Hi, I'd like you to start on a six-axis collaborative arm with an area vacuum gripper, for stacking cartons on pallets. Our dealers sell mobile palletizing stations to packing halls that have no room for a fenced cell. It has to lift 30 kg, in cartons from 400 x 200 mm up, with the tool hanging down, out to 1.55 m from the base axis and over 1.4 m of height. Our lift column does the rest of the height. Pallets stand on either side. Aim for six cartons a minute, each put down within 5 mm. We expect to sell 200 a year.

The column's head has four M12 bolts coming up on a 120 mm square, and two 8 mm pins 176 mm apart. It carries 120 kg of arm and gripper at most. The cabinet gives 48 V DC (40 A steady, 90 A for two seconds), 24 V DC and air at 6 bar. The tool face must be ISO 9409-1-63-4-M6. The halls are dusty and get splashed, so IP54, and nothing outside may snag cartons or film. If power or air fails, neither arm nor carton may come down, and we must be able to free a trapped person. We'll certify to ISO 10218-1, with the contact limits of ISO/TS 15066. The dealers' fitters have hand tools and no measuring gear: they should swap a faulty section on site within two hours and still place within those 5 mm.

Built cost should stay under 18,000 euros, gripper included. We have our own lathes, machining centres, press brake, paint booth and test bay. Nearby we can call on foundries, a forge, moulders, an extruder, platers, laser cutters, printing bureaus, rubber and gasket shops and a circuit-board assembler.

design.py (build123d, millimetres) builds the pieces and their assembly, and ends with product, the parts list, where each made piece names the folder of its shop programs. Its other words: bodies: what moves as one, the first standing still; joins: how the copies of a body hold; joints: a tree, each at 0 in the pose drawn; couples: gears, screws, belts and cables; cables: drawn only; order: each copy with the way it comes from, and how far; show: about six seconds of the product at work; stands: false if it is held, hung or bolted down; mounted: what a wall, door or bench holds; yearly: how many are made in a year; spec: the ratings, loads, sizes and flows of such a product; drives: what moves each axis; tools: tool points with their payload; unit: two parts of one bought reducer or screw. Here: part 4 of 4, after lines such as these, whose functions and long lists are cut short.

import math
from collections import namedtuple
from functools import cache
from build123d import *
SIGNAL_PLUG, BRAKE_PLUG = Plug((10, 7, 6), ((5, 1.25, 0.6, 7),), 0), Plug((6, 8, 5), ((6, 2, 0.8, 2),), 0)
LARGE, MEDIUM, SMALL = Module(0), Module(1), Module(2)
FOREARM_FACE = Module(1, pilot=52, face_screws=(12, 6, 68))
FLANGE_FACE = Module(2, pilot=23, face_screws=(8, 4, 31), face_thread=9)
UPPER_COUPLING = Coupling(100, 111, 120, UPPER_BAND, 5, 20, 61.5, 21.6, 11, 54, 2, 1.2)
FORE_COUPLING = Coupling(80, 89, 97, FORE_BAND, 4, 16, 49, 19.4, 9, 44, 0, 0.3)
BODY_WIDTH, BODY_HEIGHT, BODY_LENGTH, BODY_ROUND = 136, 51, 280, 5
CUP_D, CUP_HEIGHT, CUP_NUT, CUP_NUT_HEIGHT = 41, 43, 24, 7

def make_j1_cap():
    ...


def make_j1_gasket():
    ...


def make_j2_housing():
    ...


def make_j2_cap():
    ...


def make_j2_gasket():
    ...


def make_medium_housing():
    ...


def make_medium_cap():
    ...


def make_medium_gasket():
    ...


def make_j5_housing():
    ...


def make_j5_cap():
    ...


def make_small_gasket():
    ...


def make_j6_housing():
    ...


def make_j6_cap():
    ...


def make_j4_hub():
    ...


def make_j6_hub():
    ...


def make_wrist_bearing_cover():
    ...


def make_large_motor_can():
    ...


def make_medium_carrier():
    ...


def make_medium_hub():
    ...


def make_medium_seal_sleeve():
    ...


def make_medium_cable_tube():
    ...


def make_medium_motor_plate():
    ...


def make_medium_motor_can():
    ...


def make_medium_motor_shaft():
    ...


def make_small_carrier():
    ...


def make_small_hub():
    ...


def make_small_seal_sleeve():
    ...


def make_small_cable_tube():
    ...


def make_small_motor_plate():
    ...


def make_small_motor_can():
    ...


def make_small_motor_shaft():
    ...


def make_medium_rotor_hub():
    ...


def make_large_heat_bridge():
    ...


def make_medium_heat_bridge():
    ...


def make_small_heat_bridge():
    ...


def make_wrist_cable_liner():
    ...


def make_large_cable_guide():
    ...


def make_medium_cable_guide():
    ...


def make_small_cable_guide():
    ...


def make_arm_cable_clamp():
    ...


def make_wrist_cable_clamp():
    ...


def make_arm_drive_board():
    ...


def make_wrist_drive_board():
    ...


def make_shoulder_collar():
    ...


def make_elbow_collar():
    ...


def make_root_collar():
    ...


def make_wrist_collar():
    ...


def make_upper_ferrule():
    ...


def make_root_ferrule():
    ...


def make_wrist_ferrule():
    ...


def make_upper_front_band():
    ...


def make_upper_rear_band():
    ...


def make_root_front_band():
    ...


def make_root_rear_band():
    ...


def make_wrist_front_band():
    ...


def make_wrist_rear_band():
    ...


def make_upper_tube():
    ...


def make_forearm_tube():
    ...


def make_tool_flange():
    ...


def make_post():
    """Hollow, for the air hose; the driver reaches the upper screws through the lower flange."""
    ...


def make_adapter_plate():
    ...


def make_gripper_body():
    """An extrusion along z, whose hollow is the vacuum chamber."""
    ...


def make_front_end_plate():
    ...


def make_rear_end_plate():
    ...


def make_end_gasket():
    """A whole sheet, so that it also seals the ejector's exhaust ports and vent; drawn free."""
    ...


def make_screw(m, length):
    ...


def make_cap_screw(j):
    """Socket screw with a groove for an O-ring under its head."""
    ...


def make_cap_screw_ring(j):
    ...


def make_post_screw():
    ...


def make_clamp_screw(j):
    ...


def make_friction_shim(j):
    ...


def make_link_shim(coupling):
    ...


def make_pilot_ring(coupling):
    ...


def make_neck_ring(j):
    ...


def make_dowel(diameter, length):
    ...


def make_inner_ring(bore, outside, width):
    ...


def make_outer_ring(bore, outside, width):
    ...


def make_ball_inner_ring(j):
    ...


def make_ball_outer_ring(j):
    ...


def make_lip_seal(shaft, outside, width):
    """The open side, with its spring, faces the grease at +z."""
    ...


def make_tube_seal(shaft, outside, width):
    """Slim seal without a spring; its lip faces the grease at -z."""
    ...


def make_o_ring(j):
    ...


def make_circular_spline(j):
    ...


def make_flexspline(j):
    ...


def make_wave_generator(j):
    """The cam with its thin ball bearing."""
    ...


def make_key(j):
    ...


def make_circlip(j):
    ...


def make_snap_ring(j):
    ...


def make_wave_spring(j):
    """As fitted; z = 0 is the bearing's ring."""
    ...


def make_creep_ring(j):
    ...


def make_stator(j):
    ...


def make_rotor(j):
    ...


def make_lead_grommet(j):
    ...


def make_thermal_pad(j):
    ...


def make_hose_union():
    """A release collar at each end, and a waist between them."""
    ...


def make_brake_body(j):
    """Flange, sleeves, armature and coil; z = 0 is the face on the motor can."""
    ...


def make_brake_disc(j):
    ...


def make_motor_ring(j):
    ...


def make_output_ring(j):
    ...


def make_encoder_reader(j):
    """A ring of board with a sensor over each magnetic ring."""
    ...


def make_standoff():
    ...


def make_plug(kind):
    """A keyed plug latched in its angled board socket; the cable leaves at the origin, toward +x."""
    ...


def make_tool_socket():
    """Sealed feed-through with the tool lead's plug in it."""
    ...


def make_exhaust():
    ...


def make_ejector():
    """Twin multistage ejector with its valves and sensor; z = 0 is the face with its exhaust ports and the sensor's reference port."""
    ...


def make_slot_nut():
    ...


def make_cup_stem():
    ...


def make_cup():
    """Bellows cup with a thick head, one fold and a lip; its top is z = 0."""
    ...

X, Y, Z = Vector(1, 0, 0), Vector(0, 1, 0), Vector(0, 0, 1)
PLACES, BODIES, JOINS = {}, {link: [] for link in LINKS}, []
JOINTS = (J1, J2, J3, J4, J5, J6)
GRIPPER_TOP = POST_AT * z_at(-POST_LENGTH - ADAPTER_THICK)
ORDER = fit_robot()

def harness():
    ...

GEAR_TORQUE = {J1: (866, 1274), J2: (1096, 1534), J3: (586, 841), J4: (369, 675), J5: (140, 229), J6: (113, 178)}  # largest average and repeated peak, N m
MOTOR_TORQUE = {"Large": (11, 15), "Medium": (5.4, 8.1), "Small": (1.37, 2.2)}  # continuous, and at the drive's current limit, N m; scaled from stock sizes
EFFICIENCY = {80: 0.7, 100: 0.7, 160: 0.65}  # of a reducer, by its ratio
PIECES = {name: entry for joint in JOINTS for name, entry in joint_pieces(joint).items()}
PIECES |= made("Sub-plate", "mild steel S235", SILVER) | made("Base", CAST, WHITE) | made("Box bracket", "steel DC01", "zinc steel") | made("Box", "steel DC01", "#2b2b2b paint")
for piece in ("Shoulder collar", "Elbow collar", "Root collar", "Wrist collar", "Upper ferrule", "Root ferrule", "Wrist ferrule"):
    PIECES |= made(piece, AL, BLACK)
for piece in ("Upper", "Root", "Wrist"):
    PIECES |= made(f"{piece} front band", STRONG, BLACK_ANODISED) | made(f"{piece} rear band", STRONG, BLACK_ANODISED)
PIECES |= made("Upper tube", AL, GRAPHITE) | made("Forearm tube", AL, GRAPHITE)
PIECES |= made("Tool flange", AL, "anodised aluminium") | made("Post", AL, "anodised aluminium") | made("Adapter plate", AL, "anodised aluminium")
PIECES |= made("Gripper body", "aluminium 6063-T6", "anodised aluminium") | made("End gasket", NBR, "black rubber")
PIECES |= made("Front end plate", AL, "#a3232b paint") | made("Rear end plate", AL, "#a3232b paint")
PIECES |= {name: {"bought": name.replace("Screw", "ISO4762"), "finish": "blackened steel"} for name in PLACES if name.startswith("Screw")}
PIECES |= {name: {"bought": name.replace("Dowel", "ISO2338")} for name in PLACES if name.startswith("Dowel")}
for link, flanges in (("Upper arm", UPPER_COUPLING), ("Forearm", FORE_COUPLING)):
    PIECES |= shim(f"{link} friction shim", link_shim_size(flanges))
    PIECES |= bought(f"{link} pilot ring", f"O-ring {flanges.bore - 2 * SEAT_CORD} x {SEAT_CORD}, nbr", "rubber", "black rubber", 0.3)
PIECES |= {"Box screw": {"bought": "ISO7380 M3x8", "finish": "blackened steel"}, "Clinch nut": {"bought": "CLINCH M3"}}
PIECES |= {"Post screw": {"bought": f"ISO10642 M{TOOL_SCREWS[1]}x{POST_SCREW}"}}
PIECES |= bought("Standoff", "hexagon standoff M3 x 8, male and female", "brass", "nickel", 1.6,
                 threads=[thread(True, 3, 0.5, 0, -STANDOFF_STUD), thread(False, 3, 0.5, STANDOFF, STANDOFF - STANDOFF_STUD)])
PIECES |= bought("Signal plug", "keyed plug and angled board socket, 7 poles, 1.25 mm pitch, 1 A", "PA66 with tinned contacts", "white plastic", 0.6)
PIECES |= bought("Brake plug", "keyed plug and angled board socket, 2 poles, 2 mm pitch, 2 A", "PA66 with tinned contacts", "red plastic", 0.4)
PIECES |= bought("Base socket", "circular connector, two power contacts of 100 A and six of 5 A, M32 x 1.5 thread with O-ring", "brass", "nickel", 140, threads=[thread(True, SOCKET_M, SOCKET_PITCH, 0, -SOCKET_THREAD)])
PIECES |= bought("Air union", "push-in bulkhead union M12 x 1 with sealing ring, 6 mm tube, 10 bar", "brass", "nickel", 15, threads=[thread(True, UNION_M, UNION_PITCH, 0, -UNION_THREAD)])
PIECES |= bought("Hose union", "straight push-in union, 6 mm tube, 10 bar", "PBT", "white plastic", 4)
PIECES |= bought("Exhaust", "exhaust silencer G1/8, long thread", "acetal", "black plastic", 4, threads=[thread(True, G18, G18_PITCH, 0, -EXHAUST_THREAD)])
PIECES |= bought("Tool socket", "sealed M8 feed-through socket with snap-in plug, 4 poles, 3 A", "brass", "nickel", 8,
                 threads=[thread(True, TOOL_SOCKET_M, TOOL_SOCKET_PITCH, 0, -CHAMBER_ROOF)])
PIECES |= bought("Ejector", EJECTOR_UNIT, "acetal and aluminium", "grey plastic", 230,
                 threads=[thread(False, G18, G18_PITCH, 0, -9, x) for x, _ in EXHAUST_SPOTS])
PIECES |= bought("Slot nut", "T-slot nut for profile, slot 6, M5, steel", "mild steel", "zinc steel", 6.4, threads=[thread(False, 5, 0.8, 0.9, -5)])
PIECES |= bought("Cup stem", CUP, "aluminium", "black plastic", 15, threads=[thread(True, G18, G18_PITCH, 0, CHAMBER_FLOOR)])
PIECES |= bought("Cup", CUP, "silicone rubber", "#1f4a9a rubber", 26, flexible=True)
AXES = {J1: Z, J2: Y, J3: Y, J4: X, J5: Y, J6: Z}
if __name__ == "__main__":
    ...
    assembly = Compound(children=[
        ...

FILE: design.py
        *[place * make_large_motor_can() for place in PLACES["Large motor can"]],  # Large motor can
        *[place * make_wave_spring(LARGE) for place in PLACES["Arm wave spring"]],  # Arm wave spring
        *[place * make_creep_ring(LARGE) for place in PLACES["Arm bearing O-ring"]],  # Arm bearing O-ring
        *[place * make_stator(LARGE) for place in PLACES["Large stator"]],  # Large stator
        *[place * make_screw(4, 16) for place in PLACES["Screw M4x16"]],  # Screw M4x16
        *[place * make_lead_grommet(LARGE) for place in PLACES["Arm lead grommet"]],  # Arm lead grommet
        *[place * make_large_heat_bridge() for place in PLACES["Large heat bridge"]],  # Large heat bridge
        *[place * make_thermal_pad(LARGE) for place in PLACES["Large thermal pad"]],  # Large thermal pad
        *[place * make_brake_body(LARGE) for place in PLACES["J1 brake body"]],  # J1 brake body
        *[place * make_brake_disc(LARGE) for place in PLACES["J1 brake disc"]],  # J1 brake disc
        *[place * make_screw(4, 30) for place in PLACES["Screw M4x30"]],  # Screw M4x30
        *[place * make_motor_ring(LARGE) for place in PLACES["Arm motor encoder ring"]],  # Arm motor encoder ring
        *[place * make_output_ring(LARGE) for place in PLACES["Arm output encoder ring"]],  # Arm output encoder ring
        *[place * make_standoff() for place in PLACES["Standoff"]],  # Standoff
        *[place * make_large_cable_guide() for place in PLACES["Large cable guide"]],  # Large cable guide
        *[place * make_arm_cable_clamp() for place in PLACES["Arm cable clamp"]],  # Arm cable clamp
        *[place * make_clamp_screw(LARGE) for place in PLACES["Arm clamp screw"]],  # Arm clamp screw
        *[place * make_encoder_reader(LARGE) for place in PLACES["Arm encoder reader"]],  # Arm encoder reader
        *[place * make_arm_drive_board() for place in PLACES["Arm drive board"]],  # Arm drive board
        *[place * make_plug(LARGE.power_plug) for place in PLACES["Arm power plug"]],  # Arm power plug
        *[place * make_plug(LARGE.motor_plug) for place in PLACES["Arm motor plug"]],  # Arm motor plug
        *[place * make_plug(SIGNAL_PLUG) for place in PLACES["Signal plug"]],  # Signal plug
        *[place * make_plug(BRAKE_PLUG) for place in PLACES["Brake plug"]],  # Brake plug
        *[place * make_screw(3, 16) for place in PLACES["Screw M3x16"]],  # Screw M3x16
        *[place * make_hose_union() for place in PLACES["Hose union"]],  # Hose union
        *[place * make_j2_housing() for place in PLACES["J2 housing"]],  # J2 housing
        *[place * make_wave_generator(LARGE) for place in PLACES["J2 wave generator"]],  # J2 wave generator
        *[place * make_circular_spline(LARGE) for place in PLACES["J2 circular spline"]],  # J2 circular spline
        *[place * make_flexspline(LARGE) for place in PLACES["J2 flexspline"]],  # J2 flexspline
        *[place * make_brake_body(LARGE) for place in PLACES["J2 brake body"]],  # J2 brake body
        *[place * make_brake_disc(LARGE) for place in PLACES["J2 brake disc"]],  # J2 brake disc
        *[place * make_shoulder_collar() for place in PLACES["Shoulder collar"]],  # Shoulder collar
        *[place * make_screw(8, 30) for place in PLACES["Screw M8x30"]],  # Screw M8x30
        *[place * make_upper_tube() for place in PLACES["Upper tube"]],  # Upper tube
        *[place * make_upper_ferrule() for place in PLACES["Upper ferrule"]],  # Upper ferrule
        *[place * make_link_shim(UPPER_COUPLING) for place in PLACES["Upper arm friction shim"]],  # Upper arm friction shim
        *[place * make_pilot_ring(UPPER_COUPLING) for place in PLACES["Upper arm pilot ring"]],  # Upper arm pilot ring
        *[place * make_dowel(4, 8) for place in PLACES["Dowel 4x8"]],  # Dowel 4x8
        *[place * make_upper_front_band() for place in PLACES["Upper front band"]],  # Upper front band
        *[place * make_upper_rear_band() for place in PLACES["Upper rear band"]],  # Upper rear band
        *[place * make_medium_housing() for place in PLACES["Medium housing"]],  # Medium housing
        *[place * make_medium_carrier() for place in PLACES["Medium carrier"]],  # Medium carrier
        *[place * make_inner_ring(*MEDIUM.roller) for place in PLACES["Medium output bearing inner ring"]],  # Medium output bearing inner ring
        *[place * make_outer_ring(*MEDIUM.roller) for place in PLACES["Medium output bearing outer ring"]],  # Medium output bearing outer ring
        *[place * make_lip_seal(*MEDIUM.output_seal) for place in PLACES["Medium output seal"]],  # Medium output seal
        *[place * make_medium_hub() for place in PLACES["Medium hub"]],  # Medium hub
        *[place * make_j4_hub() for place in PLACES["J4 hub"]],  # J4 hub
        *[place * make_medium_seal_sleeve() for place in PLACES["Medium seal sleeve"]],  # Medium seal sleeve
        *[place * make_neck_ring(MEDIUM) for place in PLACES["Medium neck ring"]],  # Medium neck ring
        *[place * make_screw(5, 30) for place in PLACES["Screw M5x30"]],  # Screw M5x30
        *[place * make_dowel(6, 16) for place in PLACES["Dowel 6x16"]],  # Dowel 6x16
        *[place * make_elbow_collar() for place in PLACES["Elbow collar"]],  # Elbow collar
        *[place * make_screw(6, 25) for place in PLACES["Screw M6x25"]],  # Screw M6x25
        *[place * make_friction_shim(MEDIUM) for place in PLACES["Medium friction shim"]],  # Medium friction shim
        *[place * make_friction_shim(FOREARM_FACE) for place in PLACES["J4 friction shim"]],  # J4 friction shim
        *[place * make_medium_motor_shaft() for place in PLACES["Medium motor shaft"]],  # Medium motor shaft
        *[place * make_rotor(MEDIUM) for place in PLACES["Medium rotor"]],  # Medium rotor
        *[place * make_medium_motor_plate() for place in PLACES["Medium motor plate"]],  # Medium motor plate
        *[place * make_wave_generator(MEDIUM) for place in PLACES["J3 wave generator"]],  # J3 wave generator
        *[place * make_medium_rotor_hub() for place in PLACES["Medium rotor hub"]],  # Medium rotor hub
        *[place * make_screw(6, 40) for place in PLACES["Screw M6x40"]],  # Screw M6x40
        *[place * make_o_ring(MEDIUM) for place in PLACES["Medium O-ring"]],  # Medium O-ring
        *[place * make_circular_spline(MEDIUM) for place in PLACES["J3 circular spline"]],  # J3 circular spline
        *[place * make_flexspline(MEDIUM) for place in PLACES["J3 flexspline"]],  # J3 flexspline
        *[place * make_screw(10, 20) for place in PLACES["Screw M10x20"]],  # Screw M10x20
        *[place * make_medium_cable_tube() for place in PLACES["Medium cable tube"]],  # Medium cable tube
        *[place * make_screw(6, 35) for place in PLACES["Screw M6x35"]],  # Screw M6x35
        *[place * make_medium_motor_can() for place in PLACES["Medium motor can"]],  # Medium motor can
        *[place * make_stator(MEDIUM) for place in PLACES["Medium stator"]],  # Medium stator
        *[place * make_screw(4, 14) for place in PLACES["Screw M4x14"]],  # Screw M4x14
        *[place * make_medium_heat_bridge() for place in PLACES["Medium heat bridge"]],  # Medium heat bridge
        *[place * make_thermal_pad(MEDIUM) for place in PLACES["Medium thermal pad"]],  # Medium thermal pad
        *[place * make_brake_body(MEDIUM) for place in PLACES["Medium brake body"]],  # Medium brake body
        *[place * make_brake_disc(MEDIUM) for place in PLACES["Medium brake disc"]],  # Medium brake disc
        *[place * make_brake_body(MEDIUM) for place in PLACES["J4 brake body"]],  # J4 brake body
        *[place * make_brake_disc(MEDIUM) for place in PLACES["J4 brake disc"]],  # J4 brake disc
        *[place * make_medium_cable_guide() for place in PLACES["Medium cable guide"]],  # Medium cable guide
        *[place * make_root_collar() for place in PLACES["Root collar"]],  # Root collar
        *[place * make_forearm_tube() for place in PLACES["Forearm tube"]],  # Forearm tube
        *[place * make_root_ferrule() for place in PLACES["Root ferrule"]],  # Root ferrule
        *[place * make_wrist_ferrule() for place in PLACES["Wrist ferrule"]],  # Wrist ferrule
        *[place * make_wave_generator(MEDIUM) for place in PLACES["J4 wave generator"]],  # J4 wave generator
        *[place * make_circular_spline(MEDIUM) for place in PLACES["J4 circular spline"]],  # J4 circular spline
        *[place * make_flexspline(MEDIUM) for place in PLACES["J4 flexspline"]],  # J4 flexspline
        *[place * make_link_shim(FORE_COUPLING) for place in PLACES["Forearm friction shim"]],  # Forearm friction shim
        *[place * make_pilot_ring(FORE_COUPLING) for place in PLACES["Forearm pilot ring"]],  # Forearm pilot ring
        *[place * make_root_front_band() for place in PLACES["Root front band"]],  # Root front band
        *[place * make_root_rear_band() for place in PLACES["Root rear band"]],  # Root rear band
        *[place * make_wrist_front_band() for place in PLACES["Wrist front band"]],  # Wrist front band
        *[place * make_wrist_rear_band() for place in PLACES["Wrist rear band"]],  # Wrist rear band
        *[place * make_j5_housing() for place in PLACES["J5 housing"]],  # J5 housing
        *[place * make_small_carrier() for place in PLACES["Small carrier"]],  # Small carrier
        *[place * make_inner_ring(*SMALL.roller) for place in PLACES["Small output bearing inner ring"]],  # Small output bearing inner ring
        *[place * make_outer_ring(*SMALL.roller) for place in PLACES["Small output bearing outer ring"]],  # Small output bearing outer ring
        *[place * make_lip_seal(*SMALL.output_seal) for place in PLACES["Small output seal"]],  # Small output seal
        *[place * make_small_hub() for place in PLACES["Small hub"]],  # Small hub
        *[place * make_j6_hub() for place in PLACES["J6 hub"]],  # J6 hub
        *[place * make_small_seal_sleeve() for place in PLACES["Small seal sleeve"]],  # Small seal sleeve
        *[place * make_neck_ring(SMALL) for place in PLACES["Small neck ring"]],  # Small neck ring
        *[place * make_wrist_cable_liner() for place in PLACES["Wrist cable liner"]],  # Wrist cable liner
        *[place * make_screw(3, 20) for place in PLACES["Screw M3x20"]],  # Screw M3x20
        *[place * make_dowel(4, 12) for place in PLACES["Dowel 4x12"]],  # Dowel 4x12
        *[place * make_wrist_collar() for place in PLACES["Wrist collar"]],  # Wrist collar
        *[place * make_screw(5, 20) for place in PLACES["Screw M5x20"]],  # Screw M5x20
        *[place * make_j6_housing() for place in PLACES["J6 housing"]],  # J6 housing
        *[place * make_friction_shim(SMALL) for place in PLACES["Small friction shim"]],  # Small friction shim
        *[place * make_friction_shim(FLANGE_FACE) for place in PLACES["J6 friction shim"]],  # J6 friction shim
        *[place * make_small_motor_shaft() for place in PLACES["Small motor shaft"]],  # Small motor shaft
        *[place * make_rotor(SMALL) for place in PLACES["Small rotor"]],  # Small rotor
        *[place * make_ball_inner_ring(SMALL) for place in PLACES["Wrist motor bearing inner ring"]],  # Wrist motor bearing inner ring
        *[place * make_ball_outer_ring(SMALL) for place in PLACES["Wrist motor bearing outer ring"]],  # Wrist motor bearing outer ring
        *[place * make_inner_ring(*SMALL.tube_bearing) for place in PLACES["Wrist tube bearing inner ring"]],  # Wrist tube bearing inner ring
        *[place * make_outer_ring(*SMALL.tube_bearing) for place in PLACES["Wrist tube bearing outer ring"]],  # Wrist tube bearing outer ring
        *[place * make_tube_seal(*SMALL.tube_bearing) for place in PLACES["Wrist tube seal"]],  # Wrist tube seal
        *[place * make_small_motor_plate() for place in PLACES["Small motor plate"]],  # Small motor plate
        *[place * make_wrist_bearing_cover() for place in PLACES["Wrist bearing cover"]],  # Wrist bearing cover
        *[place * make_snap_ring(SMALL) for place in PLACES["Wrist snap ring"]],  # Wrist snap ring
        *[place * make_lip_seal(*SMALL.shaft_seal) for place in PLACES["Wrist shaft seal"]],  # Wrist shaft seal
        *[place * make_key(SMALL) for place in PLACES["Wrist key"]],  # Wrist key
        *[place * make_wave_generator(SMALL) for place in PLACES["J5 wave generator"]],  # J5 wave generator
        *[place * make_circlip(SMALL) for place in PLACES["Wrist circlip"]],  # Wrist circlip
        *[place * make_o_ring(SMALL) for place in PLACES["Small O-ring"]],  # Small O-ring
        *[place * make_circular_spline(SMALL) for place in PLACES["J5 circular spline"]],  # J5 circular spline
        *[place * make_flexspline(SMALL) for place in PLACES["J5 flexspline"]],  # J5 flexspline
        *[place * make_screw(6, 16) for place in PLACES["Screw M6x16"]],  # Screw M6x16
        *[place * make_small_cable_tube() for place in PLACES["Small cable tube"]],  # Small cable tube
        *[place * make_screw(4, 22) for place in PLACES["Screw M4x22"]],  # Screw M4x22
        *[place * make_small_motor_can() for place in PLACES["Small motor can"]],  # Small motor can
        *[place * make_wave_spring(SMALL) for place in PLACES["Wrist wave spring"]],  # Wrist wave spring
        *[place * make_creep_ring(SMALL) for place in PLACES["Wrist bearing O-ring"]],  # Wrist bearing O-ring
        *[place * make_stator(SMALL) for place in PLACES["Small stator"]],  # Small stator
        *[place * make_screw(3, 10) for place in PLACES["Screw M3x10"]],  # Screw M3x10
        *[place * make_lead_grommet(SMALL) for place in PLACES["Wrist lead grommet"]],  # Wrist lead grommet
        *[place * make_small_heat_bridge() for place in PLACES["Small heat bridge"]],  # Small heat bridge
        *[place * make_thermal_pad(SMALL) for place in PLACES["Small thermal pad"]],  # Small thermal pad
        *[place * make_brake_body(SMALL) for place in PLACES["Small brake body"]],  # Small brake body
        *[place * make_brake_disc(SMALL) for place in PLACES["Small brake disc"]],  # Small brake disc
        *[place * make_screw(3, 25) for place in PLACES["Screw M3x25"]],  # Screw M3x25
        *[place * make_motor_ring(SMALL) for place in PLACES["Wrist motor encoder ring"]],  # Wrist motor encoder ring
        *[place * make_output_ring(SMALL) for place in PLACES["Wrist output encoder ring"]],  # Wrist output encoder ring
        *[place * make_small_cable_guide() for place in PLACES["Small cable guide"]],  # Small cable guide
        *[place * make_wrist_cable_clamp() for place in PLACES["Wrist cable clamp"]],  # Wrist cable clamp
        *[place * make_clamp_screw(SMALL) for place in PLACES["Wrist clamp screw"]],  # Wrist clamp screw
        *[place * make_encoder_reader(SMALL) for place in PLACES["Wrist encoder reader"]],  # Wrist encoder reader
        *[place * make_wrist_drive_board() for place in PLACES["Wrist drive board"]],  # Wrist drive board
        *[place * make_plug(SMALL.power_plug) for place in PLACES["Wrist power plug"]],  # Wrist power plug
        *[place * make_plug(SMALL.motor_plug) for place in PLACES["Wrist motor plug"]],  # Wrist motor plug
        *[place * make_tool_flange() for place in PLACES["Tool flange"]],  # Tool flange
        *[place * make_screw(4, 20) for place in PLACES["Screw M4x20"]],  # Screw M4x20
        *[place * make_wave_generator(SMALL) for place in PLACES["J6 wave generator"]],  # J6 wave generator
        *[place * make_circular_spline(SMALL) for place in PLACES["J6 circular spline"]],  # J6 circular spline
        *[place * make_flexspline(SMALL) for place in PLACES["J6 flexspline"]],  # J6 flexspline
        *[place * make_post() for place in PLACES["Post"]],  # Post
        *[place * make_adapter_plate() for place in PLACES["Adapter plate"]],  # Adapter plate
        *[place * make_post_screw() for place in PLACES["Post screw"]],  # Post screw
        *[place * make_gripper_body() for place in PLACES["Gripper body"]],  # Gripper body
        *[place * make_tool_socket() for place in PLACES["Tool socket"]],  # Tool socket
        *[place * make_slot_nut() for place in PLACES["Slot nut"]],  # Slot nut
        *[place * make_screw(5, 16) for place in PLACES["Screw M5x16"]],  # Screw M5x16
        *[place * make_cup_stem() for place in PLACES["Cup stem"]],  # Cup stem
        *[place * make_cup() for place in PLACES["Cup"]],  # Cup
        *[place * make_front_end_plate() for place in PLACES["Front end plate"]],  # Front end plate
        *[place * make_end_gasket() for place in PLACES["End gasket"]],  # End gasket
        *[place * make_ejector() for place in PLACES["Ejector"]],  # Ejector
        *[place * make_exhaust() for place in PLACES["Exhaust"]],  # Exhaust
        *[place * make_rear_end_plate() for place in PLACES["Rear end plate"]],  # Rear end plate
        *[place * make_j1_gasket() for place in PLACES["J1 gasket"]],  # J1 gasket
        *[place * make_j1_cap() for place in PLACES["J1 cap"]],  # J1 cap
        *[place * make_cap_screw(LARGE) for place in PLACES["Arm cap screw"]],  # Arm cap screw
        *[place * make_cap_screw_ring(LARGE) for place in PLACES["Arm cap screw ring"]],  # Arm cap screw ring
        *[place * make_j2_gasket() for place in PLACES["J2 gasket"]],  # J2 gasket
        *[place * make_j2_cap() for place in PLACES["J2 cap"]],  # J2 cap
        *[place * make_medium_gasket() for place in PLACES["Medium gasket"]],  # Medium gasket
        *[place * make_medium_cap() for place in PLACES["Medium cap"]],  # Medium cap
        *[place * make_small_gasket() for place in PLACES["Small gasket"]],  # Small gasket
        *[place * make_j5_cap() for place in PLACES["J5 cap"]],  # J5 cap
        *[place * make_cap_screw(SMALL) for place in PLACES["Wrist cap screw"]],  # Wrist cap screw

        *[place * make_cap_screw_ring(SMALL) for place in PLACES["Wrist cap screw ring"]],  # Wrist cap screw ring
        *[place * make_j6_cap() for place in PLACES["J6 cap"]],  # J6 cap
    ])

product = {
    "name": "Six-axis collaborative palletizing arm, 30 kg",
    "yearly": 200,
    "pieces": PIECES,
    "bodies": BODIES,
    "joins": JOINS,
    # The controller keeps the links and the gripper from meeting within these ranges, and a loaded tool within 30 degrees of hanging.
    "joints": [{"name": joint.name, "type": "hinge", "on": joint.parent, "moves": joint.child, "at": joint.centre, "axis": AXES[joint], "range": [-180, 180]} for joint in JOINTS]
    + [{"name": joint.rotor, "type": "hinge", "on": joint.fixed, "moves": joint.rotor, "at": joint.centre, "axis": AXES[joint]} for joint in JOINTS],
    "couples": [{"follows": joint.rotor, "drive": joint.name, "ratio": joint.ratio if joint.carried else -joint.ratio, "between": joint.wave + joint.cup, "unit": True} for joint in JOINTS],
    # Rated is the lesser of the motor's continuous torque and the reducer's largest average torque; the reducer's rating for full life is lower.
    # Speeds are the top speeds, with a light load; at rated torque the motors' watts give J1 104, J2 65 and J3 66 degrees a second, and the controller keeps to that.
    # Without the gear's friction the brakes of J2, J3 and J5 hold 1,440, 640 and 176 N m, 1.2 times what the arm and its load ask with the tool stretched out.
    # On their friction shims (0.4) the hubs of J2, J3 and J5 hold 4,500, 1,800 and 470 N m, against peaks of 1,534, 841 and 229; those of J4 and J6 1,600 and 250, against 454 and 123.
    "drives": [{"joint": joint.name, "by": joint.stator + joint.magnets, "speed": joint.speed, "brake": True,
                **{rating: round(min(gear, motor * joint.ratio * EFFICIENCY[joint.ratio])) for rating, gear, motor in zip(("rated", "peak"), GEAR_TORQUE[joint], MOTOR_TORQUE[joint.size.name])}}
               for joint in JOINTS],
    # 18 cups pull 756 N at 0.6 bar and 945 N at 0.75 bar. With 30 kg at full speed (friction 0.5) one brake that bites asks up to 700 N of them, and all six at once 940 N.
    "tools": [{"on": "Gripper body-1", "at": GRIPPER_TOP.position - Z * (BODY_HEIGHT + CUP_NUT_HEIGHT + CUP_HEIGHT), "payload_kg": 30}],
    # Supplies, from the cabinet through the base socket and from board to board:
    #   48 V DC for the motors, 40 A mean and 90 A for 2 s, behind a contactor and a 50 A slow fuse; the braking chopper, on the arm's side of both, holds it under 54 V.
    #     Twisted FEP pairs: 2 x 6 mm2 (8 mm) on 90 A plugs up to J4; from the 20 A fuse on J4's board, 2 x 2 mm2 (4.5 mm) on 30 A plugs to J5 and J6.
    #   24 V DC for controllers, brakes and gripper, 2.5 A, with a 4 A fuse and a stand-by battery; it stays on in a stop, and no motor can feed it.
    #     Behind its own 2 A fuse each board makes 12 V (gate drivers, 0.1 A) and 3.3 V (controller and encoder, 0.12 A) with two step-down converters.
    #   Bus cable: that 24 V on 0.5 mm2, the CAN pair, and two stop lines of 24 V, 1 mA a joint. From J6 the tool lead takes 24 V, 0 V and CAN to the ejector, which ends the bus.
    # In each joint the motor hangs on the board's bridge by three leads (large, medium, small): 6, 4 and 1 mm2 for 52, 32 and 10 A,
    #   and 70, 48 and 16 A at the peak; the top fifth of its speed comes by field weakening. Two Kelvin-tapped shunts with amplifiers measure the current,
    #   which the drive limits by I2t and by the thermistors of board and winding. Both encoders hang on one SPI lead from their reader.
    #   The brake coil (24 V, 0.8 A, pulsed to half once open) hangs on three switches in series: one for each stop line, and the controller's, which reads all three back.
    # The cabinet's stop button drops both stop lines. Each drive reads them and slows the arm along its path; 0.6 s later, without the controller, either line alone
    #   cuts every brake coil, which empties into a 20 V suppressor, and 0.1 s after that the gate supply: the brakes close on a standing arm, before the torque goes.
    #   The contactor opens 1 s after the button. Only a tripped drive or a lost 24 V closes a brake at speed.
    # To free a person without drive power, the cabinet's hold-to-run key raises the stop lines with the contactor open; the chosen joint opens its brake and shorts its motor as a damper.
    # Air, 6 bar, through the base union, all six joints and the post; 4.9 bar reach the ejector, which needs 4. It stays on in a stop.
    #   The ejector's sensor reads the chamber against the open air, through the front plate's vent. The arm runs at full speed only at 0.025 bar a kg (0.75 bar for 30 kg),
    #   at 0.25 m/s from 0.02 bar a kg, and sets down below that; if air or power fails, the non-return valve keeps the chamber shut.
    # The hose parts at a union in each joint; the cables' contacts are latched into their plugs after threading. J4's thinner cables wear sleeves in its clamp.
    "cables": harness(),
    "order": ORDER,
    "show": [
        {"move": {"J1": 80, "J2": 25, "J3": 20, "J5": -45}, "seconds": 1.2},
        {"move": {"J2": 5, "J3": -5, "J5": 0}, "seconds": 0.7},
        {"move": {"J1": -100, "J6": 90}, "seconds": 1.4},
        {"move": {"J2": 45, "J3": -20, "J5": -25}, "seconds": 0.8},
        {"move": {"J1": -40, "J2": 0, "J3": -20, "J4": 90, "J5": -60, "J6": 180}, "seconds": 1.1},
        {"move": {"J1": 0, "J3": 0, "J4": 0, "J5": 0, "J6": 0}, "seconds": 1},
    ],
    "stands": False,
    "mounted": ["Sub-plate-1"],
    "spec": {"grams": 94000, "volts": 48, "ip": 54},
}
